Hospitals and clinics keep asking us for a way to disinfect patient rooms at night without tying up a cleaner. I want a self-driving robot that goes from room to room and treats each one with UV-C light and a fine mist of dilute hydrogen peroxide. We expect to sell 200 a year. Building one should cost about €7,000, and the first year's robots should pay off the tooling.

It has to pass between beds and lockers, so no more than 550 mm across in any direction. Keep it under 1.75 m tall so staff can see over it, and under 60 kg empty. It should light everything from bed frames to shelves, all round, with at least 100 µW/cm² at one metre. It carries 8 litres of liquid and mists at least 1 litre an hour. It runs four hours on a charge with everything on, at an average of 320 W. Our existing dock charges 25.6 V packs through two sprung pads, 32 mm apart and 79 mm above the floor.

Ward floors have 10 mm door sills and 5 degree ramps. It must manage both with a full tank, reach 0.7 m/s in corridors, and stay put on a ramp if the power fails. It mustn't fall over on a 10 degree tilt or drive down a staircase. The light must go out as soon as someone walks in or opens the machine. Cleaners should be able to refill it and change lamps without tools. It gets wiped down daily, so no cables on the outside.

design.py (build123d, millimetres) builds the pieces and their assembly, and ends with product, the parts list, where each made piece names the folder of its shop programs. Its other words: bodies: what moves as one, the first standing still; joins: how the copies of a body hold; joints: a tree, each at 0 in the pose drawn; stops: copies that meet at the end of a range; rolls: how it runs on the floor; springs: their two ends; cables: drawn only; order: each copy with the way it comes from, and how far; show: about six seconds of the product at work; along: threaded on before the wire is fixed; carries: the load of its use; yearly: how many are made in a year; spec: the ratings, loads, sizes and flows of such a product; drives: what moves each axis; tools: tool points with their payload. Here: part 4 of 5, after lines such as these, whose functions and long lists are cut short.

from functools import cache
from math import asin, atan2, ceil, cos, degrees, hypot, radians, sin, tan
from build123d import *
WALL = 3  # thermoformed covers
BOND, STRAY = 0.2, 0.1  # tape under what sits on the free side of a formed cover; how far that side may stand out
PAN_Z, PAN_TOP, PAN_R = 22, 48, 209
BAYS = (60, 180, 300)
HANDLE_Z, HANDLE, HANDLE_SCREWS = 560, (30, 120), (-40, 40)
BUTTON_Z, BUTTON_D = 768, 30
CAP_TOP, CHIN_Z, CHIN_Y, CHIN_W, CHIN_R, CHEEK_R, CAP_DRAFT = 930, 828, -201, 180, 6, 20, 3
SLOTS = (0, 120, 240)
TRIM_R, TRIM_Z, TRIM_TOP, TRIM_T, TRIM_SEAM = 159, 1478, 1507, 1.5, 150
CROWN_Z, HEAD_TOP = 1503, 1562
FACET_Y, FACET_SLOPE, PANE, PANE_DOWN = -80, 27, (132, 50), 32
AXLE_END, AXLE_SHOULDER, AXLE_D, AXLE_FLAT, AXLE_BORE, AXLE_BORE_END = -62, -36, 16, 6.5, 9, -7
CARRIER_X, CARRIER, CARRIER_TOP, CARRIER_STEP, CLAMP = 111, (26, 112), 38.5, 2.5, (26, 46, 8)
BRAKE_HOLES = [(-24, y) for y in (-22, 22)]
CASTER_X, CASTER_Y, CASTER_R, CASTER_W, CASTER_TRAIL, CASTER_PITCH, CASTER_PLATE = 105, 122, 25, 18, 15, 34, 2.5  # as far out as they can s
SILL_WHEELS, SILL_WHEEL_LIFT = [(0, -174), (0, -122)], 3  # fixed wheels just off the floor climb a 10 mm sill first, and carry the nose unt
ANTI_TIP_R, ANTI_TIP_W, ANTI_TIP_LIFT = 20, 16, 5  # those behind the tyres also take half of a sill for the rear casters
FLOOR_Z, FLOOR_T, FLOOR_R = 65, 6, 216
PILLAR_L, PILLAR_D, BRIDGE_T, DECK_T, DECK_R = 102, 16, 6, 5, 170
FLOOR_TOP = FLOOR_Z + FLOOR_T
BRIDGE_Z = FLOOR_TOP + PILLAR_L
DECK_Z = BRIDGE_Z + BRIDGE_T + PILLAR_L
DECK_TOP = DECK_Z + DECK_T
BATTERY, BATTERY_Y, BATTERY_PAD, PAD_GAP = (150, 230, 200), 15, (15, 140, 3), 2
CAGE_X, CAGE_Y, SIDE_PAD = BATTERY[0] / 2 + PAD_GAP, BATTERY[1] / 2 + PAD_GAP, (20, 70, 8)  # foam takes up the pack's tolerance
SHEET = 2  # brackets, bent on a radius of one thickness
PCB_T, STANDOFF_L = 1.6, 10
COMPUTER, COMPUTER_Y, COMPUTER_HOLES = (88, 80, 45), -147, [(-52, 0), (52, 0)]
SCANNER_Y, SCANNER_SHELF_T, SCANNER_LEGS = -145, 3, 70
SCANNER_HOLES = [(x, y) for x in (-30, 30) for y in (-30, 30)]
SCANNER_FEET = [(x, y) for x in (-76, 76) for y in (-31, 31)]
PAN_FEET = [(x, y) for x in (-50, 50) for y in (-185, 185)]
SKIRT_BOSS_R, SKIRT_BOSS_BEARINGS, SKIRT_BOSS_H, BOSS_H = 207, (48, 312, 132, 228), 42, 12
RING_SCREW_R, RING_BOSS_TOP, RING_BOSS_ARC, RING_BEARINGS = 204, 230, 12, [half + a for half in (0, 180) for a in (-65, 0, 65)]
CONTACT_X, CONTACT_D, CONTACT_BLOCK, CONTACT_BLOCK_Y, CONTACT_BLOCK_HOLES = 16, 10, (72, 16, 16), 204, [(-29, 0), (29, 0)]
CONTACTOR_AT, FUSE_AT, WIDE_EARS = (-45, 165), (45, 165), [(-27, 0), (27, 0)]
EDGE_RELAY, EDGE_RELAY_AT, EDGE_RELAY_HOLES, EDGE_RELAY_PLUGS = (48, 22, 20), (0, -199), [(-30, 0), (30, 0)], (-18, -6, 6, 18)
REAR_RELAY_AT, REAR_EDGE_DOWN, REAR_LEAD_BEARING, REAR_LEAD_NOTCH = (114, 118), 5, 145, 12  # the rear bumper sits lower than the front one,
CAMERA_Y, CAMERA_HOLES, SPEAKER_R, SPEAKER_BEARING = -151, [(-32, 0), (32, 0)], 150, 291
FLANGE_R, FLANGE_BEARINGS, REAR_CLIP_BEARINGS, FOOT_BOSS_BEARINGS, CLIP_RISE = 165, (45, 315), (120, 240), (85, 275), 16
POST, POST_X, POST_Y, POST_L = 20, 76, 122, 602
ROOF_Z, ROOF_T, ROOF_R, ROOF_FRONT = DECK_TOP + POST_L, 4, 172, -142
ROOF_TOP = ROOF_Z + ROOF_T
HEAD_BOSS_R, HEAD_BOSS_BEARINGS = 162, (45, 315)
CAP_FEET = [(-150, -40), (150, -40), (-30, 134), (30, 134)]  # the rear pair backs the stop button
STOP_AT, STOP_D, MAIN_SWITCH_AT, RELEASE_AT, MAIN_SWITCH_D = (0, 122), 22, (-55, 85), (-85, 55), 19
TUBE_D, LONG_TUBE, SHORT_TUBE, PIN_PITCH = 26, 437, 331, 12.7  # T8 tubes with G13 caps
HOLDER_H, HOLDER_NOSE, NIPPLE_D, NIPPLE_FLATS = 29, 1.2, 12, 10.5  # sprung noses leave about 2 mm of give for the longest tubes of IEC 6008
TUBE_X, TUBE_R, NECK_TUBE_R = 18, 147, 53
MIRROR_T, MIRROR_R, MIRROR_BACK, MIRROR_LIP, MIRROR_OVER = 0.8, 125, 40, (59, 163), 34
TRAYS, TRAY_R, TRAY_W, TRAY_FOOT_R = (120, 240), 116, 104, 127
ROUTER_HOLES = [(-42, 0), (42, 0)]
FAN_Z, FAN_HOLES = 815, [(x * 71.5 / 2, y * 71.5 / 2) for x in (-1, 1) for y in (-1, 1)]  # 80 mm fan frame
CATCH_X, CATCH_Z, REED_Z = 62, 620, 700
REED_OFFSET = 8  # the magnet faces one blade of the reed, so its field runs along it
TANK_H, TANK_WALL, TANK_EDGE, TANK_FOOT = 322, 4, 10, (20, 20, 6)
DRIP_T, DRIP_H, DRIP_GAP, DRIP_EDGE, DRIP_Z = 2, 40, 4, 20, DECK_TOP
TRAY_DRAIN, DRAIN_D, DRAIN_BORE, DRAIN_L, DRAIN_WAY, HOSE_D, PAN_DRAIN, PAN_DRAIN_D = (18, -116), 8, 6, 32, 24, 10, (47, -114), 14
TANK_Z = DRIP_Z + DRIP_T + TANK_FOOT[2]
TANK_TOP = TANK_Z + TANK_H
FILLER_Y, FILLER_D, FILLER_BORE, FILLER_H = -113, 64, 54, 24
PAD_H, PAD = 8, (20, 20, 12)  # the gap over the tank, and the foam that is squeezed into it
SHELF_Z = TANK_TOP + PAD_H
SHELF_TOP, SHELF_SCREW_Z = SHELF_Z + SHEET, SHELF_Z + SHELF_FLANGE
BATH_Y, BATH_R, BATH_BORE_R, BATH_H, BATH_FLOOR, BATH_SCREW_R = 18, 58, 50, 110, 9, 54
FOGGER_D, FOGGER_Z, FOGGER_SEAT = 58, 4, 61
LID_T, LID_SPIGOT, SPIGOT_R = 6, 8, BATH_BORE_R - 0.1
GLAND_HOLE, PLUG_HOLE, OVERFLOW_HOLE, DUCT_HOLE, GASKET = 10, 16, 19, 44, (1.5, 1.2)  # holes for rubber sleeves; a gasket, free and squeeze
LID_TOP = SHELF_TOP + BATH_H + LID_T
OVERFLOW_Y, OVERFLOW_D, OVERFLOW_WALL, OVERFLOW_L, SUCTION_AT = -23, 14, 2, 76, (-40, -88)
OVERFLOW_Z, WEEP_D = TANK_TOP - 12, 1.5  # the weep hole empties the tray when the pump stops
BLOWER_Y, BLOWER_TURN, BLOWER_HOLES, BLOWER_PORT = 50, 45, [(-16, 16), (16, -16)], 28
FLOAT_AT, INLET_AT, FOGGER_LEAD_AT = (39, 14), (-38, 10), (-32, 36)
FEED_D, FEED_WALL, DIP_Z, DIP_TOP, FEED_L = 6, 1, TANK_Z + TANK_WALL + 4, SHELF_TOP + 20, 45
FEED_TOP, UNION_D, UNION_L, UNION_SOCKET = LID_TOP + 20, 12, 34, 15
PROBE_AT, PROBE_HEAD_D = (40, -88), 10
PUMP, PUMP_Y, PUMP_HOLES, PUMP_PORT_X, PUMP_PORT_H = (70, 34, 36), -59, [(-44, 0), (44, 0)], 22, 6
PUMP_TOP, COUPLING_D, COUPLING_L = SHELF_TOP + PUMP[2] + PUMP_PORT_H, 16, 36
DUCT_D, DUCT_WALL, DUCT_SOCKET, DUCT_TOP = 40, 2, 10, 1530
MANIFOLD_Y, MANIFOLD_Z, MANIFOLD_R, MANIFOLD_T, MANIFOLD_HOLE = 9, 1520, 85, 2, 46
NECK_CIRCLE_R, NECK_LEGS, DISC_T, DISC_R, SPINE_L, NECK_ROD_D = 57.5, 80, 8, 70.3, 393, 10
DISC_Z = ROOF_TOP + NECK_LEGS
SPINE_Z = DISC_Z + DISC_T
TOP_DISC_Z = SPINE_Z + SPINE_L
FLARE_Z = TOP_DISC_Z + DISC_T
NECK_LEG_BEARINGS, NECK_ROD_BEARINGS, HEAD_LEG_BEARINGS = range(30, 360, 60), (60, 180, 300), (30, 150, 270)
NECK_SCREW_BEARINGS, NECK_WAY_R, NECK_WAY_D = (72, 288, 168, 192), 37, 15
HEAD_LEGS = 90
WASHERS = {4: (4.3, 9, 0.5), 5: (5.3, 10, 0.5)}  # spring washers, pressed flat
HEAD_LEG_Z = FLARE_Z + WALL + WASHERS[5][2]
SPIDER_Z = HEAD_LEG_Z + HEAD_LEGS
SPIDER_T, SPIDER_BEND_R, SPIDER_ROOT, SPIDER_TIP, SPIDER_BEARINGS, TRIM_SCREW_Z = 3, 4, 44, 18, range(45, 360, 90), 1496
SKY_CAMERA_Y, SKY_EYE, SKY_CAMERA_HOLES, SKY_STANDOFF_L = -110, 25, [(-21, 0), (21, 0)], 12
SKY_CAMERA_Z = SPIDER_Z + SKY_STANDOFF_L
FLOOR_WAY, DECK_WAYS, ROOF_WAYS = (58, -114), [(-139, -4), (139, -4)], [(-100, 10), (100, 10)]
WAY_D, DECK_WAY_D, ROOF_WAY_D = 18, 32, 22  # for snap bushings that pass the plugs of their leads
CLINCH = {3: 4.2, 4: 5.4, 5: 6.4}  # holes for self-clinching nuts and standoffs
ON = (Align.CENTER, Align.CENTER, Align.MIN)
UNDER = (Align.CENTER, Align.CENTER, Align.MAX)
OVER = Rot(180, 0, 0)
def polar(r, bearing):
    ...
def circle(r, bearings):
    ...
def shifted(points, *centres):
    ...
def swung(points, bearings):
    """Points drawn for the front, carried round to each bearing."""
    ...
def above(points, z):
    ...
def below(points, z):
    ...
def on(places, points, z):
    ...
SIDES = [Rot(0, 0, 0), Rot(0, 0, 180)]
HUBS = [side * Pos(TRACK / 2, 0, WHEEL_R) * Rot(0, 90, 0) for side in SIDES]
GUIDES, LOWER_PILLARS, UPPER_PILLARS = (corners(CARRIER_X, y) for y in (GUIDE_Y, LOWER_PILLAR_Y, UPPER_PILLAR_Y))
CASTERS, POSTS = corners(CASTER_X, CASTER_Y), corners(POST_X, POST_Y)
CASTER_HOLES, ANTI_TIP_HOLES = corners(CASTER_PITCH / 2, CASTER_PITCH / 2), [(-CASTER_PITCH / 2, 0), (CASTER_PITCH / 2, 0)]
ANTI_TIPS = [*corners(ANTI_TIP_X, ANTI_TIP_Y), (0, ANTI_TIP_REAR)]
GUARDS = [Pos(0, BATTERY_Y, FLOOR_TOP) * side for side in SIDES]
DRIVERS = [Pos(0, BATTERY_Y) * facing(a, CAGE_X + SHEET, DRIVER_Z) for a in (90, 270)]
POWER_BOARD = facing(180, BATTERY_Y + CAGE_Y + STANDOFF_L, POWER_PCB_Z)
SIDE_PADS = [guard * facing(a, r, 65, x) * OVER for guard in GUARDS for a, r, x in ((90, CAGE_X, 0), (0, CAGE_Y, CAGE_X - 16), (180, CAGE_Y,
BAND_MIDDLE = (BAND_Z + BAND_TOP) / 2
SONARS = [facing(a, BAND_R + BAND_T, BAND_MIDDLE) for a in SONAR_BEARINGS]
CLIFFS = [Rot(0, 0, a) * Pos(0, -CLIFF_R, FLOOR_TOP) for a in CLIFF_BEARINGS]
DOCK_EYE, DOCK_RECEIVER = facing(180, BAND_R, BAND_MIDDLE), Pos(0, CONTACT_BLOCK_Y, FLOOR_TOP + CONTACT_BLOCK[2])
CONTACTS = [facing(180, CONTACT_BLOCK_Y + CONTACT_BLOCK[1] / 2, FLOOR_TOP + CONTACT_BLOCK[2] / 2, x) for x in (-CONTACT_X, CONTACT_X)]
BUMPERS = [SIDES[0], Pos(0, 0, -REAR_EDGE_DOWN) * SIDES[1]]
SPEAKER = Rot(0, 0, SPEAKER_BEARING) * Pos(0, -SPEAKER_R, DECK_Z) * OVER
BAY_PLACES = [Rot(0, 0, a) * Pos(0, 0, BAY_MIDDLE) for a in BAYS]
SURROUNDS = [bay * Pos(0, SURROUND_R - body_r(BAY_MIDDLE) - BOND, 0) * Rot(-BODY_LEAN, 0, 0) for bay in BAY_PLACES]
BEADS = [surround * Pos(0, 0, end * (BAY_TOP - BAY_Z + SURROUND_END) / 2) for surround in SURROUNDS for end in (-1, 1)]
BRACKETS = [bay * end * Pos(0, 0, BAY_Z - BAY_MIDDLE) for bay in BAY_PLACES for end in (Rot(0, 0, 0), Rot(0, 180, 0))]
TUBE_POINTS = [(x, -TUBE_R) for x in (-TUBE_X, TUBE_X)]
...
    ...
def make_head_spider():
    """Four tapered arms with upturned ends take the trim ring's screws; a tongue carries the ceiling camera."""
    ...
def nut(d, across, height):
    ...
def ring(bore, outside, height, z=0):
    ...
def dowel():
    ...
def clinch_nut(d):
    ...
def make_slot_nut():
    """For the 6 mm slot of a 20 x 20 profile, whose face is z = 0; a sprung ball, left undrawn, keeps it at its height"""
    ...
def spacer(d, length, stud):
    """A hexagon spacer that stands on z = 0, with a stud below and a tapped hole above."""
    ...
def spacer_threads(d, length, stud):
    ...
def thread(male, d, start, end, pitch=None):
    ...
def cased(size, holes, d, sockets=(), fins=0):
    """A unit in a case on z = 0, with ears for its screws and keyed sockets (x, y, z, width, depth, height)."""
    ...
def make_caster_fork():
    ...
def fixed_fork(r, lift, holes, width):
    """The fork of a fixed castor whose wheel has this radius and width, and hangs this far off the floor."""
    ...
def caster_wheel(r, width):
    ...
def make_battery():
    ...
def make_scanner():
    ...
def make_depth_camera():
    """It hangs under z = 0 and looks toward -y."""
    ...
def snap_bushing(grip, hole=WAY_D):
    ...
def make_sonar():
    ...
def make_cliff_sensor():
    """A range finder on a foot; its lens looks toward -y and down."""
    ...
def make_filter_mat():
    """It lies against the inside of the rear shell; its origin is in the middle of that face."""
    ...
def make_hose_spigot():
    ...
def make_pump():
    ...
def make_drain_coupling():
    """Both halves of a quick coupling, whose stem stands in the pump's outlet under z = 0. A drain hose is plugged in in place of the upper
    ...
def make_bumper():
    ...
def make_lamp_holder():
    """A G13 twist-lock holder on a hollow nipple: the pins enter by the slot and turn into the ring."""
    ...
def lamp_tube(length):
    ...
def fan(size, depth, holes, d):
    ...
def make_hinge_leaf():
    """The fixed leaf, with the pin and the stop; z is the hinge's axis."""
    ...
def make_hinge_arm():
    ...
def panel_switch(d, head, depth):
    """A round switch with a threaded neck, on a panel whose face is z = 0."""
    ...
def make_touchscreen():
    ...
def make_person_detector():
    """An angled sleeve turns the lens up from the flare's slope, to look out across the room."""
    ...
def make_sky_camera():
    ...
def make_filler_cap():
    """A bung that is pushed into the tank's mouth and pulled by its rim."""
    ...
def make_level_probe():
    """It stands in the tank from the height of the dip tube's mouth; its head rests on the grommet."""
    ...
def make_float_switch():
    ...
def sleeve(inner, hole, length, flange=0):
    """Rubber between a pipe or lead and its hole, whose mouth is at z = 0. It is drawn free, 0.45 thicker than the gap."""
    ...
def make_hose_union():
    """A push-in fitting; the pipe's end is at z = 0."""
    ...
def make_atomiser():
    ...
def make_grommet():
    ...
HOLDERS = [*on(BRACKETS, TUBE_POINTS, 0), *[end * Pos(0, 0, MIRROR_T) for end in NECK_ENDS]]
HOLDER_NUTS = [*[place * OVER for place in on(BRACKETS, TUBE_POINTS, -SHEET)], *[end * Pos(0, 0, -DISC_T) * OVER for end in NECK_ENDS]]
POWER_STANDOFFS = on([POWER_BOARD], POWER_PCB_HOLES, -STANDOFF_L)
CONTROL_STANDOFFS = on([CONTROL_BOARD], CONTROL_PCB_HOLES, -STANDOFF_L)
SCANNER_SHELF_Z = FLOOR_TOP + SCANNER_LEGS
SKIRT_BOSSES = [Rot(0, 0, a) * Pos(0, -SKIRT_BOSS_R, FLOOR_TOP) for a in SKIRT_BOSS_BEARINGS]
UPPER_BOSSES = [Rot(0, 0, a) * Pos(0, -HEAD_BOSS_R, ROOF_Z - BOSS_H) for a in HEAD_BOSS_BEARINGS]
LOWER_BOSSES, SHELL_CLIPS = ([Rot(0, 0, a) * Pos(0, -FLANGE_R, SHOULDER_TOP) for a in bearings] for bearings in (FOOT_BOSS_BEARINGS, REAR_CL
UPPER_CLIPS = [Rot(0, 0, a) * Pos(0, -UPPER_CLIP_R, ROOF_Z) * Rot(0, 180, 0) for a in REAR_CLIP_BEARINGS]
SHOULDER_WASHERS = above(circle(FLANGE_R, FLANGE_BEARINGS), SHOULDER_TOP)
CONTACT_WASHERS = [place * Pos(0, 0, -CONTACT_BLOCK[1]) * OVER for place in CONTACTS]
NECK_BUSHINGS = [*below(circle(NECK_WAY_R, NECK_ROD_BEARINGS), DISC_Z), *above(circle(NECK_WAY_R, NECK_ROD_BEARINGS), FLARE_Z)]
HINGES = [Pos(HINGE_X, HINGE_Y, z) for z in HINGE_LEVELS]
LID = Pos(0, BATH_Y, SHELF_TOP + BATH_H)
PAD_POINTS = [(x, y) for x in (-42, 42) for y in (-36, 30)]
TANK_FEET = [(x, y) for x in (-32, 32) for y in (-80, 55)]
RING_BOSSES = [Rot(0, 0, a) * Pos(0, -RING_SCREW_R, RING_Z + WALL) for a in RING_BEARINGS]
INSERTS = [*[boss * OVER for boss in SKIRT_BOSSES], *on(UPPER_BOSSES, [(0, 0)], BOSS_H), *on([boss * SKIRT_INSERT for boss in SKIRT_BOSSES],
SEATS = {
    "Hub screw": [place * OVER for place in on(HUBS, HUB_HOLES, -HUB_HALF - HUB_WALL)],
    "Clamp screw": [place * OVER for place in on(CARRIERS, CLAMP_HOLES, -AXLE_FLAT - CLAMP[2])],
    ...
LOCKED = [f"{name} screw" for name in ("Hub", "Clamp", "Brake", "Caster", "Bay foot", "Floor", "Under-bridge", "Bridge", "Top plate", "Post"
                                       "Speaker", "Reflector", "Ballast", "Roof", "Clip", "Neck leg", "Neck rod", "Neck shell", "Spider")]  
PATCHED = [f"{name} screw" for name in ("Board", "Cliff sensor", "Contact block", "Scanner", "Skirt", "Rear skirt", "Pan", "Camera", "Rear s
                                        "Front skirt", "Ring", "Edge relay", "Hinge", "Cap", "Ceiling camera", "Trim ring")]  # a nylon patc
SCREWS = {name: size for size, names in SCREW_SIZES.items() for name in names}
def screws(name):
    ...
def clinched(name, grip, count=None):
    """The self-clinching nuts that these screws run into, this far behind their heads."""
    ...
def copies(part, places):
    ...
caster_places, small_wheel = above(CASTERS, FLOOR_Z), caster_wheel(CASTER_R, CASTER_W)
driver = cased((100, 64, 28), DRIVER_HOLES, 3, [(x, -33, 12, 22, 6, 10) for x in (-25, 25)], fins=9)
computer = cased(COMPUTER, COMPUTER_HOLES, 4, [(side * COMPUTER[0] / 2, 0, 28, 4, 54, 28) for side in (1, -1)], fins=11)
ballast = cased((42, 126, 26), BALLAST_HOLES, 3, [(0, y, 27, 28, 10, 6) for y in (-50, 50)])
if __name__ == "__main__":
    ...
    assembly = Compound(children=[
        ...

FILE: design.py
        *copies(make_caster_fork(), caster_places),  # Caster fork
        *copies(small_wheel, [Pos(x, y + CASTER_TRAIL, CASTER_R) * Rot(0, 90, 0) for x, y in CASTERS]),  # Caster wheel

        *copies(fixed_fork(CASTER_R, SILL_WHEEL_LIFT, CASTER_HOLES, CASTER_W), above(SILL_WHEELS, FLOOR_Z)),  # Sill wheel fork
        *copies(small_wheel, [Pos(x, y, CASTER_R + SILL_WHEEL_LIFT) * Rot(0, 90, 0) for x, y in SILL_WHEELS]),  # Sill wheel
        *copies(fixed_fork(ANTI_TIP_R, ANTI_TIP_LIFT, ANTI_TIP_HOLES, ANTI_TIP_W), above(ANTI_TIPS, FLOOR_Z)),  # Anti-tip fork
        *copies(caster_wheel(ANTI_TIP_R, ANTI_TIP_W), [Pos(x, y, ANTI_TIP_R + ANTI_TIP_LIFT) * Rot(0, 90, 0) for x, y in ANTI_TIPS]),  # Anti-tip wheel
        *screws("Caster screw"),  # Caster screw, thread lock
        # chassis
        Pos(0, 0, FLOOR_Z) * make_bottom_plate(),  # Bottom plate-1
        *copies(make_pillar(), above(LOWER_PILLARS, FLOOR_TOP) + above(UPPER_PILLARS, BRIDGE_Z + BRIDGE_T)),  # Pillar
        *copies(make_bridge(), on(SIDES, [(CARRIER_X, 0)], BRIDGE_Z)),  # Bridge
        Pos(0, 0, DECK_Z) * make_top_plate(),  # Top plate-1
        Pos(*FLOOR_WAY, FLOOR_TOP) * snap_bushing(FLOOR_T),  # Floor cable bushing-1
        *copies(snap_bushing(ROOF_T, ROOF_WAY_D), above(ROOF_WAYS, ROOF_TOP)),  # Short cable bushing
        *copies(snap_bushing(DECK_T, DECK_WAY_D), above(DECK_WAYS, DECK_TOP)),  # Long cable bushing
        *screws("Floor screw"),  # Floor screw, thread lock
        *screws("Under-bridge screw"),  # Under-bridge screw, thread lock
        *screws("Bridge screw"),  # Bridge screw, thread lock
        *screws("Top plate screw"),  # Top plate screw, thread lock
        Pos(0, BATTERY_Y, FLOOR_TOP) * make_battery(),  # Battery-1
        *copies(make_battery_guard(), GUARDS),  # Battery guard
        *copies(Box(*BATTERY_PAD, align=UNDER), on(GUARDS, [(CAGE_X - 13, 0)], BATTERY[2] + PAD_GAP)),  # Battery pad
        *copies(Box(*SIDE_PAD, align=ON), SIDE_PADS),  # Battery side pad
        *screws("Guard screw"),  # Guard screw, thread lock
        *clinched("Driver screw", 2 + SHEET),  # Driver nut
        *copies(driver, DRIVERS),  # Wheel driver
        *screws("Driver screw"),  # Driver screw, thread lock
        *copies(ring(3, 4.2, STANDOFF_L), POWER_STANDOFFS + CONTROL_STANDOFFS),  # Board standoff
        POWER_BOARD * make_power_board(),  # Power board-1
        CONTROL_BOARD * make_controller_board(),  # Controller board-1
        *screws("Board screw"),  # Board screw, lock patch
        Pos(0, COMPUTER_Y, FLOOR_TOP) * computer,  # Computer-1
        *screws("Computer screw"),  # Computer screw, thread lock
        Pos(*CONTACTOR_AT, FLOOR_TOP) * cased((40, 36, 38), WIDE_EARS, 4, [(x, 0, 39, 9, 9, 6) for x in (-8, 8)]),  # Contactor-1
        Pos(*FUSE_AT, FLOOR_TOP) * cased((42, 22, 18), WIDE_EARS, 4, [(x, 0, 19, 9, 9, 6) for x in (-15, 15)]),  # Main fuse-1
        *screws("Switchgear screw"),  # Switchgear screw, thread lock
        Pos(0, CONTACT_BLOCK_Y, FLOOR_TOP) * make_contact_block(),  # Contact block-1
        *copies(make_charging_contact(), CONTACTS),  # Charging contact
        *copies(ring(*WASHERS[5]), CONTACT_WASHERS),  # Contact spring washer
        *screws("Contact screw"),  # Contact screw
        DOCK_RECEIVER * cased((24, 14, 24), CONTACT_BLOCK_HOLES, 4, [(0, 8, BAND_MIDDLE - DOCK_RECEIVER.position.Z, 12, 6, 8)]),  # Dock receiver-1
        *screws("Contact block screw"),  # Contact block screw, lock patch
        *copies(spacer(4, SCANNER_LEGS, 6), above(shifted(SCANNER_FEET, (0, SCANNER_Y)), FLOOR_TOP)),  # Scanner spacer
        Pos(0, SCANNER_Y, SCANNER_SHELF_Z) * make_scanner_shelf(),  # Scanner shelf-1
        Pos(0, SCANNER_Y, SCANNER_SHELF_Z + SCANNER_SHELF_T) * make_scanner(),  # Laser scanner-1
        *screws("Scanner screw"),  # Scanner screw, lock patch
        *screws("Scanner shelf screw"),  # Scanner shelf screw, thread lock
        *copies(make_cliff_sensor(), CLIFFS),  # Cliff sensor
        *screws("Cliff sensor screw"),  # Cliff sensor screw, lock patch
        *copies(cased(EDGE_RELAY, EDGE_RELAY_HOLES, 3, [(x, 0, EDGE_RELAY[2], 9, 9, 6) for x in EDGE_RELAY_PLUGS]), above([EDGE_RELAY_AT, REAR_RELAY_AT], FLOOR_TOP)),  # Safety edge relay
        *screws("Edge relay screw"),  # Edge relay screw, lock patch
        Pos(0, CAMERA_Y, DECK_Z) * make_depth_camera(),  # Depth camera-1
        *screws("Camera screw"),  # Camera screw, lock patch
        SPEAKER * cased((42, 22, 24), WIDE_EARS, 4),  # Speaker-1
        *screws("Speaker screw"),  # Speaker screw, thread lock
        # base covers
        make_belly_pan(),  # Belly pan-1
        *copies(spacer(4, FLOOR_Z - PAN_Z - WALL, 6), below(PAN_FEET, FLOOR_Z)),  # Pan spacer
        *screws("Pan screw"),  # Pan screw, lock patch
        make_front_skirt(),  # Front skirt-1
        make_rear_skirt(),  # Rear skirt-1
        *copies(make_skirt_boss(), SKIRT_BOSSES),  # Skirt boss
        *copies(ring(4, 5, 8, -8), INSERTS),  # Boss insert
        *screws("Front skirt screw"),  # Front skirt screw, lock patch
        *screws("Skirt screw"),  # Skirt screw, lock patch
        *screws("Rear skirt screw"),  # Rear skirt screw, lock patch
        *copies(make_sensor_band(), SIDES),  # Sensor band
        *copies(make_sonar(), SONARS),  # Ultrasonic sensor
        *copies(make_bumper(), BUMPERS),  # Bumper
        *copies(make_scanner_window(), SIDES),  # Scanner window
        *copies(make_base_ring(), SIDES),  # Base ring
        *copies(make_ring_boss(), RING_BOSSES),  # Ring boss
        *screws("Ring screw"),  # Ring screw, lock patch
        make_base_shoulder(),  # Base shoulder-1
        *copies(make_shell_clip(), SHELL_CLIPS + UPPER_CLIPS),  # Shell clip
        *copies(clinch_nut(4), [clip * clip_seat() * Pos(0, 0, -SHEET) * OVER for clip in SHELL_CLIPS + UPPER_CLIPS]),  # Clip nut
        *copies(ring(*WASHERS[4]), SHOULDER_WASHERS),  # Shoulder spring washer
        *screws("Shoulder screw"),  # Shoulder screw
        *screws("Clip screw"),  # Clip screw, thread lock
        # tower frame and mist unit
        *copies(make_post(), above(POSTS, DECK_TOP)),  # Post
        Pos(0, 0, ROOF_Z) * make_shoulder_plate(),  # Shoulder plate-1
        *screws("Post screw"),  # Post screw, thread lock
        Pos(0, 0, DRIP_Z) * make_drip_tray(),  # Drip tray-1
        Pos(*TRAY_DRAIN, DRIP_Z) * make_hose_spigot(),  # Tray spigot-1
        *copies(Box(*TANK_FOOT, align=UNDER), above(TANK_FEET, TANK_Z)),  # Tank foot
        Pos(0, 0, TANK_Z) * make_tank(),  # Tank-1
        Pos(*PROBE_AT, DIP_Z) * make_level_probe(),  # Tank level sensor-1
        *copies(sleeve(FEED_D, GLAND_HOLE, 6, 2), [Pos(*SUCTION_AT, TANK_TOP), Pos(*INLET_AT, LID_TOP), Pos(*PROBE_AT, TANK_TOP)]),  # Pipe grommet
        Pos(0, OVERFLOW_Y, TANK_TOP) * sleeve(OVERFLOW_D, OVERFLOW_HOLE, 6, 2),  # Overflow grommet-1
        Pos(*SUCTION_AT, DIP_Z) * make_dip_tube(),  # Dip tube-1
        Pos(0, FILLER_Y, TANK_TOP + FILLER_H) * make_filler_cap(),  # Filler cap-1
        Pos(0, 0, SHELF_Z) * make_mist_shelf(),  # Mist shelf-1
        *copies(Box(*PAD, align=UNDER), above(PAD_POINTS, SHELF_Z)),  # Tank pad
        *clinched("Rear shelf screw", POST + SHEET),  # Shelf nut
        *copies(make_slot_nut(), on(FRONT_SHELF_SEATS, [(0, 0)], -SHEET)),  # Slot nut
        *clinched("Pump screw", 2 + SHEET),  # Pump nut
        *screws("Rear shelf screw"),  # Rear shelf screw, lock patch
        *screws("Front shelf screw"),  # Front shelf screw, lock patch
        Pos(0, BATH_Y, SHELF_TOP) * make_atomiser_tray(),  # Atomiser tray-1
        Pos(0, BATH_Y, SHELF_TOP + FOGGER_Z) * make_atomiser(),  # Ultrasonic atomiser-1
        Pos(0, BATH_Y, SHELF_TOP + FOGGER_Z + 8) * sleeve(FOGGER_D, FOGGER_SEAT, 8),  # Atomiser sleeve-1
        Pos(0, OVERFLOW_Y, OVERFLOW_Z) * make_overflow_pipe(),  # Overflow pipe-1
        LID * make_atomiser_lid(),  # Atomiser lid-1
        LID * Pos(0, 0, sum(lid_groove()[1:]) / 2) * Torus(lid_groove()[0] + 1.25, 1.25),  # Lid O-ring-1
        Pos(*INLET_AT, FEED_TOP - FEED_L) * make_feed_pipe(),  # Feed pipe-1
        *copies(make_hose_union(), [Pos(*SUCTION_AT, DIP_TOP), Pos(*INLET_AT, FEED_TOP)]),  # Hose union
        Pos(*FOGGER_LEAD_AT, LID_TOP) * sleeve(4, PLUG_HOLE, 6, 2),  # Lead grommet-1
        Pos(0, 0, LID_TOP) * sleeve(DUCT_D, DUCT_HOLE, DUCT_SOCKET),  # Duct sleeve-1
        Pos(*FLOAT_AT, LID_TOP - LID_T - LID_SPIGOT - GASKET[1]) * make_float_switch(),  # Level switch-1
        Pos(*FLOAT_AT, LID_TOP - LID_T - LID_SPIGOT - GASKET[1]) * ring(10, 16, GASKET[0]),  # Level switch gasket-1
        Pos(*FLOAT_AT, LID_TOP) * nut(10, 14, 3),  # Level switch nut-1
        Pos(0, BLOWER_Y, LID_TOP) * Rot(0, 0, BLOWER_TURN) * fan(40, 20, BLOWER_HOLES, 3),  # Mist blower-1
        *screws("Atomiser screw"),  # Atomiser screw
        *screws("Blower screw"),  # Blower screw
        Pos(0, PUMP_Y, SHELF_TOP) * make_pump(),  # Pump-1
        Pos(-PUMP_PORT_X, PUMP_Y, PUMP_TOP) * make_drain_coupling(),  # Drain coupling-1
        *screws("Pump screw"),  # Pump screw, lock patch
        Pos(0, 0, LID_TOP - DUCT_SOCKET) * make_mist_duct(),  # Mist duct-1
        # lamp bays and gear trays
        *copies(make_lamp_bracket(), BRACKETS),  # Lamp bracket
        *clinched("Reflector screw", MIRROR_T + SHEET),  # Reflector nut
        *copies(make_lower_reflector(), BAY_PLACES),  # Lower reflector
        *screws("Reflector screw"),  # Reflector screw, thread lock
        *copies(make_guard_rod(), on(BAY_PLACES, ROD_POINTS, 0)),  # Guard rod
        *copies(make_lamp_holder(), HOLDERS),  # Lamp holder
        *copies(nut(NIPPLE_D, 16, 4), HOLDER_NUTS),  # Holder nut
        *copies(lamp_tube(LONG_TUBE), on(BAY_PLACES, TUBE_POINTS, 0)),  # Lower UV lamp
        *copies(make_gear_tray(), [Rot(0, 0, a) * Pos(0, 0, DECK_TOP) for a in TRAYS]),  # Gear tray
        *clinched("Ballast screw", 2 + SHEET),  # Ballast nut
        *clinched("Fan screw", 25 + SHEET),  # Fan nut
        *clinched("Roof screw", ROOF_T + SHEET, 10),  # Roof nut
        *copies(ballast, BALLAST_PLACES),  # Ballast
        ROUTER * cased((70, 66, 22), ROUTER_HOLES, 3, [(20, 0, 23, 16, 14, 6)]),  # Router-1
        *screws("Ballast screw"),  # Ballast screw, thread lock
        *copies(fan(80, 25, FAN_HOLES, 4), FAN_PLACES),  # Cooling fan
        *screws("Fan screw"),  # Fan screw, lock patch
        *copies(dowel(), above(DOWELS, DECK_Z)),  # Dowel
        *screws("Bay foot screw"),  # Bay foot screw, thread lock
        *screws("Roof screw"),  # Roof screw, thread lock
        # body covers and door
        make_front_shell(),  # Front shell-1
        make_rear_shell(),  # Rear shell-1
        *copies(make_filter_mat(), FILTERS),  # Filter mat
        *copies(make_upper_shell_boss(), UPPER_BOSSES),  # Upper shell boss
        *copies(make_lower_shell_boss(), LOWER_BOSSES),  # Lower shell boss
        *screws("Front shell screw"),  # Front shell screw, lock patch
        *screws("Rear shell screw"),  # Rear shell screw, lock patch
        *copies(make_lamp_surround(), SURROUNDS),  # Lamp surround
        *copies(make_surround_bead(), BEADS),  # Surround bead
        *copies(make_hinge_leaf(), HINGES),  # Hinge leaf
        *copies(make_hinge_arm(), HINGES),  # Hinge arm
        *screws("Hinge screw"),  # Hinge screw, lock patch
        HINGE_BAR_PLACE * make_hinge_bar(),  # Hinge bar-1
        make_door(),  # Door-1
        DOOR_FACE * Pos(0, HANDLE_Z) * make_door_handle(),  # Door handle-1
        *screws("Handle screw"),  # Handle screw
        DOOR_FACE * Pos(0, BUTTON_Z) * panel_switch(BUTTON_D, [(18, 0), (17, 3), (13, 3), (13, 2), (12, 2), (12, 4), (0, 4.5)], 24),  # Start button-1
        DOOR_FACE * Pos(0, BUTTON_Z, -WALL) * OVER * nut(BUTTON_D, 36, 4),  # Start button nut-1
        *copies(Cylinder(5, 8, align=ON), on([DOOR_FACE], [(CATCH_X, CATCH_Z), (CATCH_X, REED_Z - REED_OFFSET)], -WALL - 8)),  # Door magnet
        PLINTH_FACE * Pos(CATCH_X, CATCH_Z, BOND) * make_catch_plate(),  # Catch plate-1
        PLINTH_FACE * Pos(CATCH_X, REED_Z, -WALL) * OVER * Box(10, 28, 6, align=ON),  # Door reed switch-1
        make_shoulder_cap(),  # Shoulder cap-1
        SCREEN_PLACE * make_touchscreen(),  # Touchscreen-1
        Pos(*STOP_AT, CAP_TOP) * panel_switch(STOP_D, [(15, 0), (15, 8), (9, 10), (9, 18), (20, 20), (20, 27, 4), (0, 30)], 30),  # Emergency stop button-1
        Pos(*STOP_AT, CAP_TOP - WALL) * OVER * nut(STOP_D, 27, 4),  # Stop button nut-1
        Pos(*MAIN_SWITCH_AT, CAP_TOP) * panel_switch(MAIN_SWITCH_D, [(11, 0), (10, 2), (0, 2)], 30),  # Main switch-1
        Pos(*MAIN_SWITCH_AT, CAP_TOP - WALL) * OVER * nut(MAIN_SWITCH_D, 22, 3),  # Main switch nut-1
        Pos(*RELEASE_AT, CAP_TOP) * panel_switch(MAIN_SWITCH_D, [(11, 0), (10, 2), (0, 2)], 30),  # Brake release button-1
        Pos(*RELEASE_AT, CAP_TOP - WALL) * OVER * nut(MAIN_SWITCH_D, 22, 3),  # Main switch nut-2
        *copies(spacer(4, CAP_TOP - WALL - ROOF_TOP, 6), above(CAP_FEET, ROOF_TOP)),  # Cap spacer
        *screws("Cap screw"),  # Cap screw, lock patch
        # neck and head
        *copies(spacer(5, NECK_LEGS, 7), below(circle(NECK_CIRCLE_R, NECK_LEG_BEARINGS), DISC_Z)),  # Neck leg
        *screws("Neck leg screw"),  # Neck leg screw, thread lock
        *copies(make_neck_flange(), [Pos(0, 0, DISC_Z), Pos(0, 0, TOP_DISC_Z)]),  # Neck flange
        *copies(snap_bushing(DISC_T, NECK_WAY_D), NECK_BUSHINGS),  # Neck cable bushing
        *copies(make_neck_rod(), above(circle(NECK_CIRCLE_R, NECK_ROD_BEARINGS), SPINE_Z)),  # Neck rod
        *screws("Neck rod screw"),  # Neck rod screw, thread lock
        *copies(make_neck_reflector(), SPINE_PLACES),  # Neck reflector
        *copies(lamp_tube(SHORT_TUBE), on(SPINE_PLACES, [(0, -NECK_TUBE_R)], 0)),  # Upper UV lamp
        make_front_neck_shell(),  # Front neck shell-1
        make_rear_neck_shell(),  # Rear neck shell-1
        *screws("Neck shell screw"),  # Neck shell screw, thread lock
        make_head_flare(),  # Head flare-1
        *copies(make_person_detector(), DETECTORS),  # Person detector
        *copies(ring(*WASHERS[5]), above(circle(NECK_CIRCLE_R, HEAD_LEG_BEARINGS), FLARE_Z + WALL)),  # Head spring washer
        *copies(spacer(5, HEAD_LEGS, 10), above(circle(NECK_CIRCLE_R, HEAD_LEG_BEARINGS), HEAD_LEG_Z)),  # Head leg
        Pos(0, 0, SPIDER_Z) * make_head_spider(),  # Head spider-1
        *screws("Spider screw"),  # Spider screw, thread lock
        *clinched("Trim ring screw", TRIM_T + 0.3 + SPIDER_T),  # Spider nut
        *copies(ring(3, CLINCH[3], SKY_STANDOFF_L), above(shifted(SKY_CAMERA_HOLES, (0, SKY_CAMERA_Y)), SPIDER_Z)),  # Ceiling camera standoff
        Pos(0, SKY_CAMERA_Y, SKY_CAMERA_Z) * make_sky_camera(),  # Ceiling camera-1
        *screws("Ceiling camera screw"),  # Ceiling camera screw, lock patch
        make_trim_ring(),  # Trim ring-1
        *screws("Trim ring screw"),  # Trim ring screw, lock patch
        make_head_cap(),  # Head cap-1
        FACET * Pos(0, -PANE_DOWN, BOND) * make_head_window(),  # Head window-1
        Pos(0, MANIFOLD_Y, 0) * make_mist_manifold(),  # Mist manifold-1
        Pos(0, 0, MANIFOLD_Z) * make_grommet(),  # Duct grommet-1
        *copies(make_mist_outlet(), above(OUTLETS, HEAD_TOP)),  # Mist outlet
    ])


# ================================================================ the product
def label(name):
    return name + ", thread lock" * (name in LOCKED) + ", lock patch" * (name in PATCHED)


def n(name, *numbers):
    """Copies by number; without numbers, all screws of that name."""
    return [f"{label(name)}-{k}" for k in numbers or range(1, len(SEATS[name]) + 1)]


def span(name, first, last=None):
    return n(name, *(range(first, last + 1) if last else range(1, first + 1)))


def put(names, way=None, travel=None):
    names = [names] if isinstance(names, str) else names
    return {"put": names, "from": [round(c, 4) for c in way], "travel": travel} if way else {"put": names}


def led_in(names, *moves):
    """A way of several straight moves, from the place outward."""
    return {"put": names, "path": [[round(c, 2) for c in move] for move in moves]}


def outward(place, sign=1):
    return tuple(Plane(place).z_dir * sign)


def drive_in(name, *numbers):
    """Steps that put screws in, one step for each direction."""
    ways = {}
    for k in numbers or range(1, len(SEATS[name]) + 1):
        ways.setdefault(tuple(round(c, 4) + 0 for c in outward(SEATS[name][k - 1])), []).extend(n(name, k))
    return [put(names, way, SCREWS[name][2] + 2) for way, names in ways.items()]


def group(name, steps, way, travel):
    return [{"group": name, "steps": steps}, put("@" + name, way, travel)]


def radially(bearing, sign=1):
    return (*polar(sign, bearing), 0)


UP, DOWN, FRONT, BACK = (0, 0, 1), (0, 0, -1), (0, -1, 0), (0, 1, 0)
SIDE_NAMES = ("left", "right")


def wheel_steps(k):
    out, back, two = outward(HUBS[k - 1]), outward(HUBS[k - 1], -1), (2 * k - 1, 2 * k)
    name = SIDE_NAMES[k - 1]
    return group(name + " wheel unit", [
        put(n("Axle", k)), put(n("Axle grommet", k), back, 12), put(n("Motor stator", k), out, 40), put(n("Encoder head", k), back, 20),
        put(n("Cover bearing inner", k) + n("Cover bearing outer", k), back, 45), put(n("Shell bearing inner", k) + n("Shell bearing outer", k), out, 12),
        *group(name + " shell", [put(n("Hub shell", k)), put(n("Motor rotor", k), back, 32), put(n("Tyre", k), back, 42)], out, 50),
        *group(name + " cover", [put(n("Hub cover", k)), put(n("Encoder ring", k), out, 8), put(n("Lip seal", k), back, 8)], back, 55),
        *drive_in("Hub screw", *range(6 * k - 5, 6 * k + 1)),
        put(n("Brake body", k) + n("Brake disc", k), back, 45),
        *group(name + " slider", [put(n("Carrier", k)), put(n("Guide bush", *two), UP, 40)], UP, 20),
        *drive_in("Brake screw", *two), put(n("Axle clamp", k), DOWN, 12), *drive_in("Clamp screw", *two),
        # The rods go in with their unit, so the bushings have set their spacing before a screw is tightened.
        put(n("Guide rod", *two), UP, 80), put(n("Droop buffer", *two), DOWN, 8), put(n("Bump buffer", *two), UP, 25)], UP, 190)


def bay_steps(k):
    lower, upper = 2 * k - 1, 2 * k
    ends = [group(f"lamp end {b}", [put(n("Lamp bracket", b)), put(n("Reflector nut", 2 * b - 1, 2 * b), radially(BAYS[k - 1]), 4), *[put(n("Roof nut", lower, upper), DOWN, 4)] * (b == upper),
                                    put(n("Lamp holder", 2 * b - 1, 2 * b), way, 18), put(n("Holder nut", 2 * b - 1, 2 * b), back, 14)], back, 40)
            for b, way, back in ((lower, UP, DOWN), (upper, DOWN, UP))]
    steps = [put(n("Lower reflector", k)), *ends[0], *drive_in("Reflector screw", 4 * k - 3, 4 * k - 2), put(n("Guard rod", lower, upper), UP, 10),
             *ends[1], *drive_in("Reflector screw", 4 * k - 1, 4 * k)]
    return [{"group": f"lamp bay {k}", "steps": steps}, led_in([f"@lamp bay {k}"], (0, 0, 8), radially(BAYS[k - 1], 90)),
            *[led_in(n("Bay foot screw", s), (0, 0, 60), radially(BAYS[k - 1], -8), radially(BAYS[k - 1] + (90 if k < 3 else -90), 220)) for s in (lower, upper)]]

def tray_steps(k):
    out, back = radially(TRAYS[k - 1]), radially(TRAYS[k - 1], -1)
    nuts = [put(span("Ballast nut", 6 * k - 5, 6 * k) + n("Ballast nut", 13, 14) * (k == 2) + span("Fan nut", 4 * k - 3, 4 * k), back, 4), put(n("Roof nut", 2 * k + 5, 2 * k + 6), DOWN, 4)]
    own = ([put(span("Board standoff", 5, 8), back, 14), put("Controller board-1", out, 20), *drive_in("Board screw", 5, 6, 7, 8)] if k == 1
           else [put("Router-1", out, 20), *drive_in("Ballast screw", 13, 14)])
    return group(f"gear tray {k}", [put(n("Gear tray", k)), *nuts, *own, put(span("Ballast", 3 * k - 2, 3 * k), out, 20), *drive_in("Ballast screw", *range(6 * k - 5, 6 * k + 1)),
                                    put(n("Cooling fan", k), out, 20), *drive_in("Fan screw", *range(4 * k - 3, 4 * k + 1))], UP, 620)


def skirt_boss_steps(b):
    return group(f"skirt boss {b}", [put(n("Skirt boss", b)), put(n("Boss insert", b), DOWN, 10), put(n("Boss insert", b + 6), radially(SKIRT_BOSS_BEARINGS[b - 1]), 10)], UP, 30)


def shoulder_steps():
    bosses = [step for b, a in enumerate(RING_BEARINGS, 1) for step in group(f"ring boss {b}", [put(n("Ring boss", b)), put(n("Boss insert", b + 10), DOWN, 10)], radially(a, -1), 20)]
    return group("base top", [put("Base shoulder-1"), *bosses, put(span("Base ring", 2), DOWN, 20), *drive_in("Ring screw")], UP, 700)


def skirt_steps(k, name, way, sonars):
    steps = [put(n(name, 1)), put(n("Bumper", k), way, 120), put(n("Sensor band", k), way, 240),
             *[put(n("Ultrasonic sensor", s), outward(SONARS[s - 1]), 22) for s in sonars], put(n("Scanner window", k), UP, 10)]
    return [*group(name.lower(), steps, way, 240), *drive_in(name + " screw")]


def guard_steps(k):
    back = outward(DRIVERS[k - 1], -1)
    steps = [put(n("Battery guard", k)), put(span("Driver nut", 4 * k - 3, 4 * k), back, 4), put(n("Battery pad", k), DOWN, 8), put(n("Board standoff", 2 * k - 1, 2 * k), FRONT, 14),
             *[put(n("Battery side pad", p), outward(SIDE_PADS[p - 1]), 10) for p in range(3 * k - 2, 3 * k + 1)]]
    return [{"group": f"guard {k}", "steps": steps}, led_in([f"@guard {k}"], (0, 0, 1.5), [-40 * c for c in back])]


def shell_bosses(numbers):
    return [step for b in numbers for step in group(f"shell boss {b}", [put(n("Upper shell boss", b)), put(n("Boss insert", b + 4), UP, 10)], radially(HEAD_BOSS_BEARINGS[b - 1], -1), 25)]


def surround_steps(k):
    return [put(names, radially(BAYS[k - 1]), 20) for names in (n("Lamp surround", k), n("Surround bead", 2 * k - 1, 2 * k))]


def clip_steps(k, way):
    return group(f"clip {k}", [put(n("Shell clip", k)), put(n("Clip nut", k), radially(REAR_CLIP_BEARINGS[(k - 1) % 2], -1), 4)], way, 20)


def lamp_step(name, k, bearing, point):
    return {**put(n(name, k), radially(bearing), 70), "turn": {"at": [*point, 0], "axis": UP, "angle": 90}}


# Service, all with the robot standing. Lamps: a quarter turn. Filler and pump: behind the door. The pump empties the tank through a hose plugged into the coupling on its outlet.
# Computer, scanner and the front bumper's relay: behind the front skirt, two screws. Fuses, contactor, power board, the rear bumper's relay and the battery's plug: behind the rear skirt and the rear half of the ring.
# Filters, ballasts, fans, router and controller board: behind the rear shell, four screws.
# Atomiser and tank: with the duct drawn out at the head, the shoulder cap slid up the neck and the shells off, the mist shelf and then the tank are lifted by 45 and come out between the front posts.
# The shelf's rear screws are reached beside the gear trays, and its front ones with a hex key between the shelf's ears.
# Wheel units and battery, in the workshop: the drained and unplugged tower lifts away whole on the four screws under the bridges, which take a hex key from the side. The rear bumper's relay comes off before the battery guard beside it.
ORDER = [
    put("Bottom plate-1"), put("Floor cable bushing-1", UP, 10),
    *[put(n("Caster plate", k) + n("Caster fork", k) + n("Caster wheel", k), DOWN, 20) for k in range(1, 5)], *[put(n("Sill wheel fork", k) + n("Sill wheel", k), DOWN, 20) for k in (1, 2)],
    *[put(n("Anti-tip fork", k) + n("Anti-tip wheel", k), DOWN, 20) for k in range(1, 6)], *drive_in("Caster screw"),
    put([*span("Cliff sensor", 4), "Safety edge relay-1"], UP, 20), *drive_in("Cliff sensor screw"), *drive_in("Edge relay screw", 1, 2), put(span("Pan spacer", 4), DOWN, 10),
    put("Battery-1", UP, 20), *guard_steps(1), *guard_steps(2), *drive_in("Guard screw"), put(["Contactor-1", "Main fuse-1", "Safety edge relay-2"], UP, 20), *drive_in("Switchgear screw"), *drive_in("Edge relay screw", 3, 4),
    put("Power board-1", BACK, 20), *drive_in("Board screw", 1, 2, 3, 4),
    *group("charging contacts", [put("Contact block-1"), put(span("Charging contact", 2), BACK, 10), put(span("Contact spring washer", 2), FRONT, 4), *drive_in("Contact screw")], UP, 20),
    put("Dock receiver-1", UP, 10), *drive_in("Contact block screw"), put("Computer-1", UP, 20), *drive_in("Computer screw"), put(span("Scanner spacer", 4), UP, 10),
    *group("scanner", [put("Scanner shelf-1"), put("Laser scanner-1", UP, 10), *drive_in("Scanner screw")], UP, 20), *drive_in("Scanner shelf screw"),
    *wheel_steps(1), *drive_in("Floor screw", 1, 2), *wheel_steps(2), *drive_in("Floor screw", 3, 4), put(span("Pillar", 4), UP, 10), *drive_in("Floor screw", 5, 6, 7, 8),
    put(span("Suspension spring", 4), UP, 55),
    *[step for k in (1, 2) for step in group(f"bridge {k}", [put(n("Bridge", k)), put(n("Pillar", 2 * k + 3, 2 * k + 4), UP, 10), *drive_in("Under-bridge screw", 2 * k - 1, 2 * k)], UP, 15)],
    *drive_in("Bridge screw"), *[put(n("Wheel driver", k), outward(DRIVERS[k - 1]), 160) for k in (1, 2)], *drive_in("Driver screw"),
    *[step for b in range(1, 5) for step in skirt_boss_steps(b)], *drive_in("Skirt screw"),
    put("Belly pan-1", DOWN, 60), *drive_in("Pan screw"),
    *group("frame", [put("Top plate-1"), put(span("Dowel", 10) + span("Post", 4) + span("Long cable bushing", 2), UP, 12), *drive_in("Post screw", 1, 2, 3, 4),
                     put(["Depth camera-1", "Speaker-1"], DOWN, 20), *drive_in("Camera screw"), *drive_in("Speaker screw")], UP, 40),
    *drive_in("Top plate screw"), *shoulder_steps(), *clip_steps(1, UP), *clip_steps(2, UP), put(span("Shoulder spring washer", 2), UP, 20), *drive_in("Shoulder screw"),
    *group("drip tray", [put("Drip tray-1"), put(span("Tank foot", 4), UP, 45), put("Tray spigot-1", DOWN, 10)], UP, 640), put(span("Slot nut", 2), UP, 250),
    *group("tank", [put("Tank-1"), put([*n("Pipe grommet", 1, 3), "Overflow grommet-1"], UP, 8), put(["Dip tube-1", "Tank level sensor-1"], UP, 350)], UP, 640),
    *group("mist unit", [
        put("Mist shelf-1"), *[put(n("Shelf nut", k), outward(seat, -1), 6) for k, seat in enumerate(REAR_SHELF_SEATS, 1)], put(span("Pump nut", 2) + span("Tank pad", 4), DOWN, 10),
        *group("tray", [put("Atomiser tray-1"), put("Overflow pipe-1", DOWN, 60)], UP, 30), *drive_in("Atomiser screw", 1, 2, 3),
        *group("atomiser", [put("Ultrasonic atomiser-1"), put("Atomiser sleeve-1", DOWN, 10)], UP, 115),
        *group("atomiser lid", [put("Atomiser lid-1"), put("Lid O-ring-1", DOWN, 10), *group("level switch", [put("Level switch-1"), put("Level switch gasket-1", UP, 24)], DOWN, 26),
                                put(["Level switch nut-1", "Pipe grommet-2", "Lead grommet-1", "Duct sleeve-1", "Mist blower-1"], UP, 12), put("Feed pipe-1", UP, 35), *drive_in("Blower screw")], UP, 90),
        *drive_in("Atomiser screw", 4, 5, 6, 7), put("Pump-1", UP, 20), *drive_in("Pump screw"), put("Drain coupling-1", UP, 18)], UP, 300),
    *drive_in("Rear shelf screw"), *drive_in("Front shelf screw"), put(["Filler cap-1", *span("Hose union", 2)], UP, 18),
    *bay_steps(1), *bay_steps(2), *bay_steps(3), *tray_steps(1), *tray_steps(2),
    *group("neck", [
        put("Neck flange-1"), put(span("Neck rod", 3), UP, 10), *drive_in("Neck rod screw", 1, 2, 3), put(span("Neck reflector", 3), UP, 400), put("Neck flange-2", UP, 10),
        *drive_in("Neck rod screw", 4, 5, 6), *[led_in(n("Lamp holder", k), (0, 0, 18 if k < 16 else -18), radially(a, 50)) for k, a in enumerate(2 * SLOTS, 13)],
        put(span("Holder nut", 13, 15) + span("Neck cable bushing", 3), DOWN, 12), put(span("Holder nut", 16, 18) + span("Neck cable bushing", 4, 6), UP, 12),
        put(span("Neck leg", 6), DOWN, 10), put("Shoulder plate-1", DOWN, 10), *drive_in("Neck leg screw"),
        *clip_steps(3, DOWN), *clip_steps(4, DOWN), *drive_in("Clip screw")], UP, 40),
    *drive_in("Post screw", 5, 6, 7, 8), *drive_in("Roof screw", *range(1, 11)), put(span("Short cable bushing", 2), UP, 10), put("Mist duct-1", UP, 700),
    *group("front cover", [
        put("Front shell-1"), *shell_bosses((1, 2)), *[put(n("Lower shell boss", k), radially(a, -1), 25) for k, a in enumerate(FOOT_BOSS_BEARINGS, 1)],
        *surround_steps(1), *surround_steps(3), put("Catch plate-1", FRONT, 10), put(["Door reed switch-1", "Hinge bar-1"], BACK, 10),
        *[put(n("Hinge leaf", k) + n("Hinge arm", k), FRONT, 10) for k in (1, 2)], *drive_in("Hinge screw"),
        *group("door", [put("Door-1"), put(["Door handle-1", "Start button-1"], FRONT, 28), *drive_in("Handle screw"), put(["Start button nut-1", *span("Door magnet", 2)], BACK, 25)], FRONT, 30)],
        FRONT, 200),
    *drive_in("Front shell screw"), *drive_in("Roof screw", 11, 12),
    *group("rear cover", [put("Rear shell-1"), *surround_steps(2), *[put(n("Filter mat", 2 * k - 1, 2 * k), radially(a, -1), 20) for k, a in enumerate(TRAYS, 1)]], BACK, 200), *drive_in("Rear shell screw"),
    put("Front neck shell-1", UP, 660), put("Rear neck shell-1", UP, 660), put(span("Cap spacer", 4), UP, 10),
    *group("shoulder", [put("Shoulder cap-1"), put("Touchscreen-1", outward(SCREEN_PLACE, -1), 8), put(["Emergency stop button-1", "Main switch-1", "Brake release button-1"], UP, 34),
                        put(["Stop button nut-1", *span("Main switch nut", 2)], DOWN, 30)], UP, 710),
    *drive_in("Cap screw"), *drive_in("Neck shell screw"),
    *group("flare", [put("Head flare-1"), *[put(n("Person detector", k), outward(place), 24) for k, place in enumerate(DETECTORS, 1)]], UP, 150),
    put(span("Head spring washer", 3), UP, 4), put(span("Head leg", 3), UP, 14),
    *group("spider", [put("Head spider-1"), *[put(n("Spider nut", k), outward(seat, -1), 5) for k, seat in enumerate(TRIM_SEATS, 1)], put(span("Ceiling camera standoff", 2), DOWN, 14),
                      put("Ceiling camera-1", UP, 10), *drive_in("Ceiling camera screw")], UP, 50),
    *drive_in("Spider screw"),
    *group("crown", [put("Head cap-1"), put("Head window-1", outward(FACET), 10), put(span("Mist outlet", 4), UP, 12),
                     *group("manifold", [put("Mist manifold-1"), put("Duct grommet-1", DOWN, 8)], DOWN, 70), put("Trim ring-1", DOWN, 10)], UP, 60),
    *drive_in("Trim ring screw"), *skirt_steps(1, "Front skirt", FRONT, (1, 4)), *skirt_steps(2, "Rear skirt", BACK, (2, 3)),
    *[lamp_step("Lower UV lamp", k, BAYS[(k - 1) // 2], point) for k, point in enumerate(swung(TUBE_POINTS, BAYS), 1)],
    *[lamp_step("Upper UV lamp", k, a, polar(NECK_TUBE_R, a)) for k, a in enumerate(SLOTS, 1)],
]

ALU, BENT_ALU, MIRROR, STEEL, SHEET_STEEL, STAINLESS = "aluminium 6061-T6", "aluminium 5052-H32", "aluminium 1050-H14", "mild steel S235", "steel DC01", "stainless steel 304"
WHITE, SILVER = "#f2f3f4 paint", "#b4b6b9 paint"
MADE = {
    "Axle": ("steel C45", "blackened steel"), "Hub shell": (ALU, "aluminium"), "Hub cover": (ALU, "aluminium"), "Carrier": (ALU, "aluminium"),
    "Axle clamp": ("structural steel S355", "zinc steel"), "Guide rod": ("hardened shaft steel", "steel"), "Suspension spring": ("spring steel", "zinc steel"),
    "Bottom plate": (STEEL, "dark grey paint"), "Pillar": ("free-cutting steel 11SMnPb30", "zinc steel"), "Bridge": (STEEL, "zinc steel"), "Top plate": (ALU, "aluminium"),
    "Battery guard": (SHEET_STEEL, "zinc steel"), "Power board": ("FR4", "green plastic"), "Controller board": ("FR4", "green plastic"),
    "Contact block": ("acetal (POM)", "black plastic"), "Charging contact": ("brass C360", "nickel"), "Scanner shelf": (ALU, "aluminium"),
    "Belly pan": ("ABS", "#24282c plastic"), "Front skirt": ("ABS", WHITE), "Rear skirt": ("ABS", WHITE), "Skirt boss": ("ASA", "white plastic"), "Ring boss": ("ASA", "white plastic"),
    # Band and window are of a tinted grade that is clear to infrared.
    "Sensor band": ("acrylic", "#23313a plastic"), "Scanner window": ("acrylic", "#3c96a8 plastic"), "Base ring": ("ASA", WHITE), "Base shoulder": ("ASA", WHITE), "Shell clip": (SHEET_STEEL, "zinc steel"),
    "Post": ("aluminium 6063-T6", "aluminium"), "Shoulder plate": (ALU, "aluminium"), "Drip tray": ("ABS", "grey plastic"), "Tank": ("HDPE", "#e6e8e0 plastic"), "Mist shelf": (BENT_ALU, "aluminium"),
    "Atomiser tray": ("PP", "#d8dad4 plastic"), "Atomiser lid": ("PP", "#d8dad4 plastic"), "Overflow pipe": ("PP", "grey plastic"),
    "Dip tube": ("stainless steel 316", "stainless steel"), "Feed pipe": ("stainless steel 316", "stainless steel"), "Mist duct": ("PP", "grey plastic"),
    "Lamp bracket": (BENT_ALU, "aluminium"), "Lower reflector": (MIRROR, "polished aluminium"), "Guard rod": (ALU, "aluminium"), "Gear tray": ("galvanised steel DX51D", "zinc steel"),
    "Front shell": ("ASA", WHITE), "Rear shell": ("ASA", WHITE), "Upper shell boss": ("ASA", "white plastic"), "Lower shell boss": ("ASA", "white plastic"), "Lamp surround": (BENT_ALU, "polished aluminium"),
    "Surround bead": (BENT_ALU, "polished aluminium"), "Door": ("ASA", WHITE), "Door handle": ("PA12", WHITE), "Hinge bar": (STEEL, "zinc steel"), "Catch plate": (SHEET_STEEL, "zinc steel"), "Shoulder cap": ("ASA", SILVER),
    "Neck flange": (ALU, "aluminium"), "Neck rod": (ALU, "aluminium"), "Neck reflector": (MIRROR, "polished aluminium"), "Front neck shell": (BENT_ALU, WHITE), "Rear neck shell": (BENT_ALU, WHITE),
    "Head flare": ("ASA", WHITE), "Head spider": (BENT_ALU, "aluminium"), "Trim ring": (BENT_ALU, "#9a9c9c paint"), "Head cap": ("ASA", WHITE), "Head window": ("acrylic", "#46566e plastic"),
    "Mist manifold": ("ABS", "grey plastic"), "Mist outlet": ("PP", "#3fb8ae plastic"),
}


def bought(name, finish, grams, material=None, threads=None):
    return {"bought": name, "finish": finish, "grams": grams, **({"material": material} if material else {}), **({"threads": threads} if threads else {})}


def neck_thread(d, pitch):
    return [thread(True, d, (0, 0, 0), (0, 0, -12), pitch)]


def panel_nut(d, pitch, height, grams):
    return bought(f"panel nut M{d}x{pitch}", "nickel", grams, "brass", [thread(False, d, (0, 0, 0), (0, 0, height), pitch)])


def hex_spacer(d, length, stud, grams):
    return bought(f"hexagon spacer M{d}x{length}, male and female", "zinc steel", grams, "steel", spacer_threads(d, length, stud))


CASTER, HINGE = "swivel castor 50 mm, polyurethane, ball race, 50 kg", "stainless cranked hinge 40 mm with 110 degree stop"
MOTOR = "frameless outer-rotor brushless motor 126 x 16, 24 V 150 W, 5 N m, with Hall sensors"
BRAKE = "spring-applied hollow-shaft brake 106 x 14, 5 N m, 24 V 7 W"
SILL_WHEEL, ANTI_TIP = "fixed castor 50 mm, 62 high, polyurethane, 50 kg", "fixed castor 40 mm, 60 high, two-hole plate, polyurethane, 40 kg"
BOUGHT = {
    "Motor stator": bought(MOTOR, "copper", 1100), "Motor rotor": bought(MOTOR, "steel", 320, "steel"),
    "Brake body": bought(BRAKE, "blackened steel", 520, "steel", [thread(False, 4, (x, y, AXLE_SHOULDER), (x, y, AXLE_SHOULDER + 7)) for x, y in BRAKE_HOLES]),
    "Brake disc": bought(BRAKE, "dark grey plastic", 30), "Guide bush": bought("linear ball bearing LM12LUU, 12 x 21 x 57", "steel", 80, "steel"),
    "Sill wheel fork": bought(SILL_WHEEL, "zinc steel", 75, "steel"), "Sill wheel": bought(SILL_WHEEL, "grey rubber", 45),
    "Anti-tip fork": bought(ANTI_TIP, "zinc steel", 50, "steel"), "Anti-tip wheel": bought(ANTI_TIP, "grey rubber", 25),
    "Encoder head": bought("magnetic encoder read head, 1024 pulses", "black plastic", 5), "Encoder ring": bought("magnetic encoder ring 48 x 60", "dark grey plastic", 8),
    "Cover bearing inner": {"bought": "BEARING 6903"}, "Cover bearing outer": {"bought": "BEARING 6903"}, "Shell bearing inner": {"bought": "BEARING 6001"}, "Shell bearing outer": {"bought": "BEARING 6001"},
    "Tyre": bought("solid rubber tyre 165 x 40", "dark grey rubber", 220, "rubber"), "Lip seal": bought("shaft seal 17 x 28 x 5", "black rubber", 4, "rubber NBR"),
    "Droop buffer": bought("rubber buffer ring 12 x 24 x 4", "black rubber", 2, "rubber"), "Bump buffer": bought("rubber buffer sleeve 12 x 20 x 21", "yellow rubber", 5, "rubber"),
    "Caster plate": bought(CASTER, "zinc steel", 70, "steel"), "Caster fork": bought(CASTER, "zinc steel", 60, "steel"), "Caster wheel": bought(CASTER, "grey rubber", 45),
    "Battery": bought("LiFePO4 battery pack 25.6 V 50 Ah with protection (BMS), thermistor and RS-485 charge gauge", "#27508c plastic", 11500),
    "Battery pad": bought("self-adhesive foam strip 15 x 140 x 3", "black rubber", 2, "foam"), "Battery side pad": bought("self-adhesive foam strip 20 x 70 x 8", "black rubber", 2, "foam"),
    "Wheel driver": bought("brushless servo driver 24 V 15 A, 30 A peak, RS-485, forward and reverse permit inputs", "black paint", 260, "aluminium"),
    "Computer": bought("fanless navigation computer 24 V 25 W with sensor ports", "dark grey paint", 620, "aluminium"), "Router": bought("Wi-Fi router 12 V 5 W", "black plastic", 110),
    "Contactor": bought("DC safety contactor 50 A, coil 24 V", "black plastic", 160), "Main fuse": bought("bolt-down fuse 40 A in its holder", "black plastic", 45),
    "Laser scanner": bought("2D laser scanner (lidar) 12 V 3 W, 25 m", "black plastic", 190, threads=[thread(False, 3, (x, y, 0), (x, y, 8)) for x, y in SCANNER_HOLES]),
    "Depth camera": bought("depth camera, USB 5 V 2 W", "black plastic", 75, threads=[thread(False, 3, (x, y, 0), (x, y, -7)) for x, y in CAMERA_HOLES]),
    "Ceiling camera": bought("ceiling camera module, USB 5 V 1 W", "black plastic", 35), "Dock receiver": bought("infrared docking receiver 12 V, RS-485", "black plastic", 10),
    "Cliff sensor": bought("infrared time-of-flight cliff sensor 12 V, 100 Hz, with a switch output", "black plastic", 15),
    "Ultrasonic sensor": bought("ultrasonic sensor 12 V in a snap-in sleeve", "#23313a plastic", 10), "Bumper": bought("rubber safety edge 23 x 4, closes when pressed, 8k2 end resistor", "dark grey rubber", 55, "rubber"),
    "Safety edge relay": bought("evaluator for an 8k2 safety edge, 12 V 0.5 W, relay closed while the edge is free, with a signal output", "yellow plastic", 40),
    "Person detector": bought("passive infrared person detector 12 V, 150 x 90 degrees, 8 m, in an angled snap-in sleeve", "#b9bdea plastic", 9), "Speaker": bought("boxed speaker 8 ohm 3 W", "black plastic", 30),
    "Touchscreen": bought("5.5 inch glass touchscreen 5 V 3 W with gasket", "#1c1c1e plastic", 160),
    "Start button": bought("push button switch 30 mm, 24 V, with a 3 V ring light", "#dfeaee plastic", 40, threads=neck_thread(BUTTON_D, 1.5)), "Start button nut": panel_nut(BUTTON_D, 1.5, 4, 10),
    "Emergency stop button": bought("latching emergency stop button 22 mm, two channels, 24 V 3 A", "red plastic", 45, threads=neck_thread(STOP_D, 1)), "Stop button nut": panel_nut(STOP_D, 1, 4, 6),
    "Main switch": bought("latching main switch 19 mm, 36 V 5 A", "stainless steel", 25, threads=neck_thread(MAIN_SWITCH_D, 1)), "Main switch nut": panel_nut(MAIN_SWITCH_D, 1, 3, 4),
    "Brake release button": bought("momentary push button switch 19 mm, 36 V 2 A", "stainless steel", 25, threads=neck_thread(MAIN_SWITCH_D, 1)),
    "Door reed switch": bought("reed switch 24 V 0.5 A", "white plastic", 4), "Door magnet": {"bought": "MAGNET 10x8"},
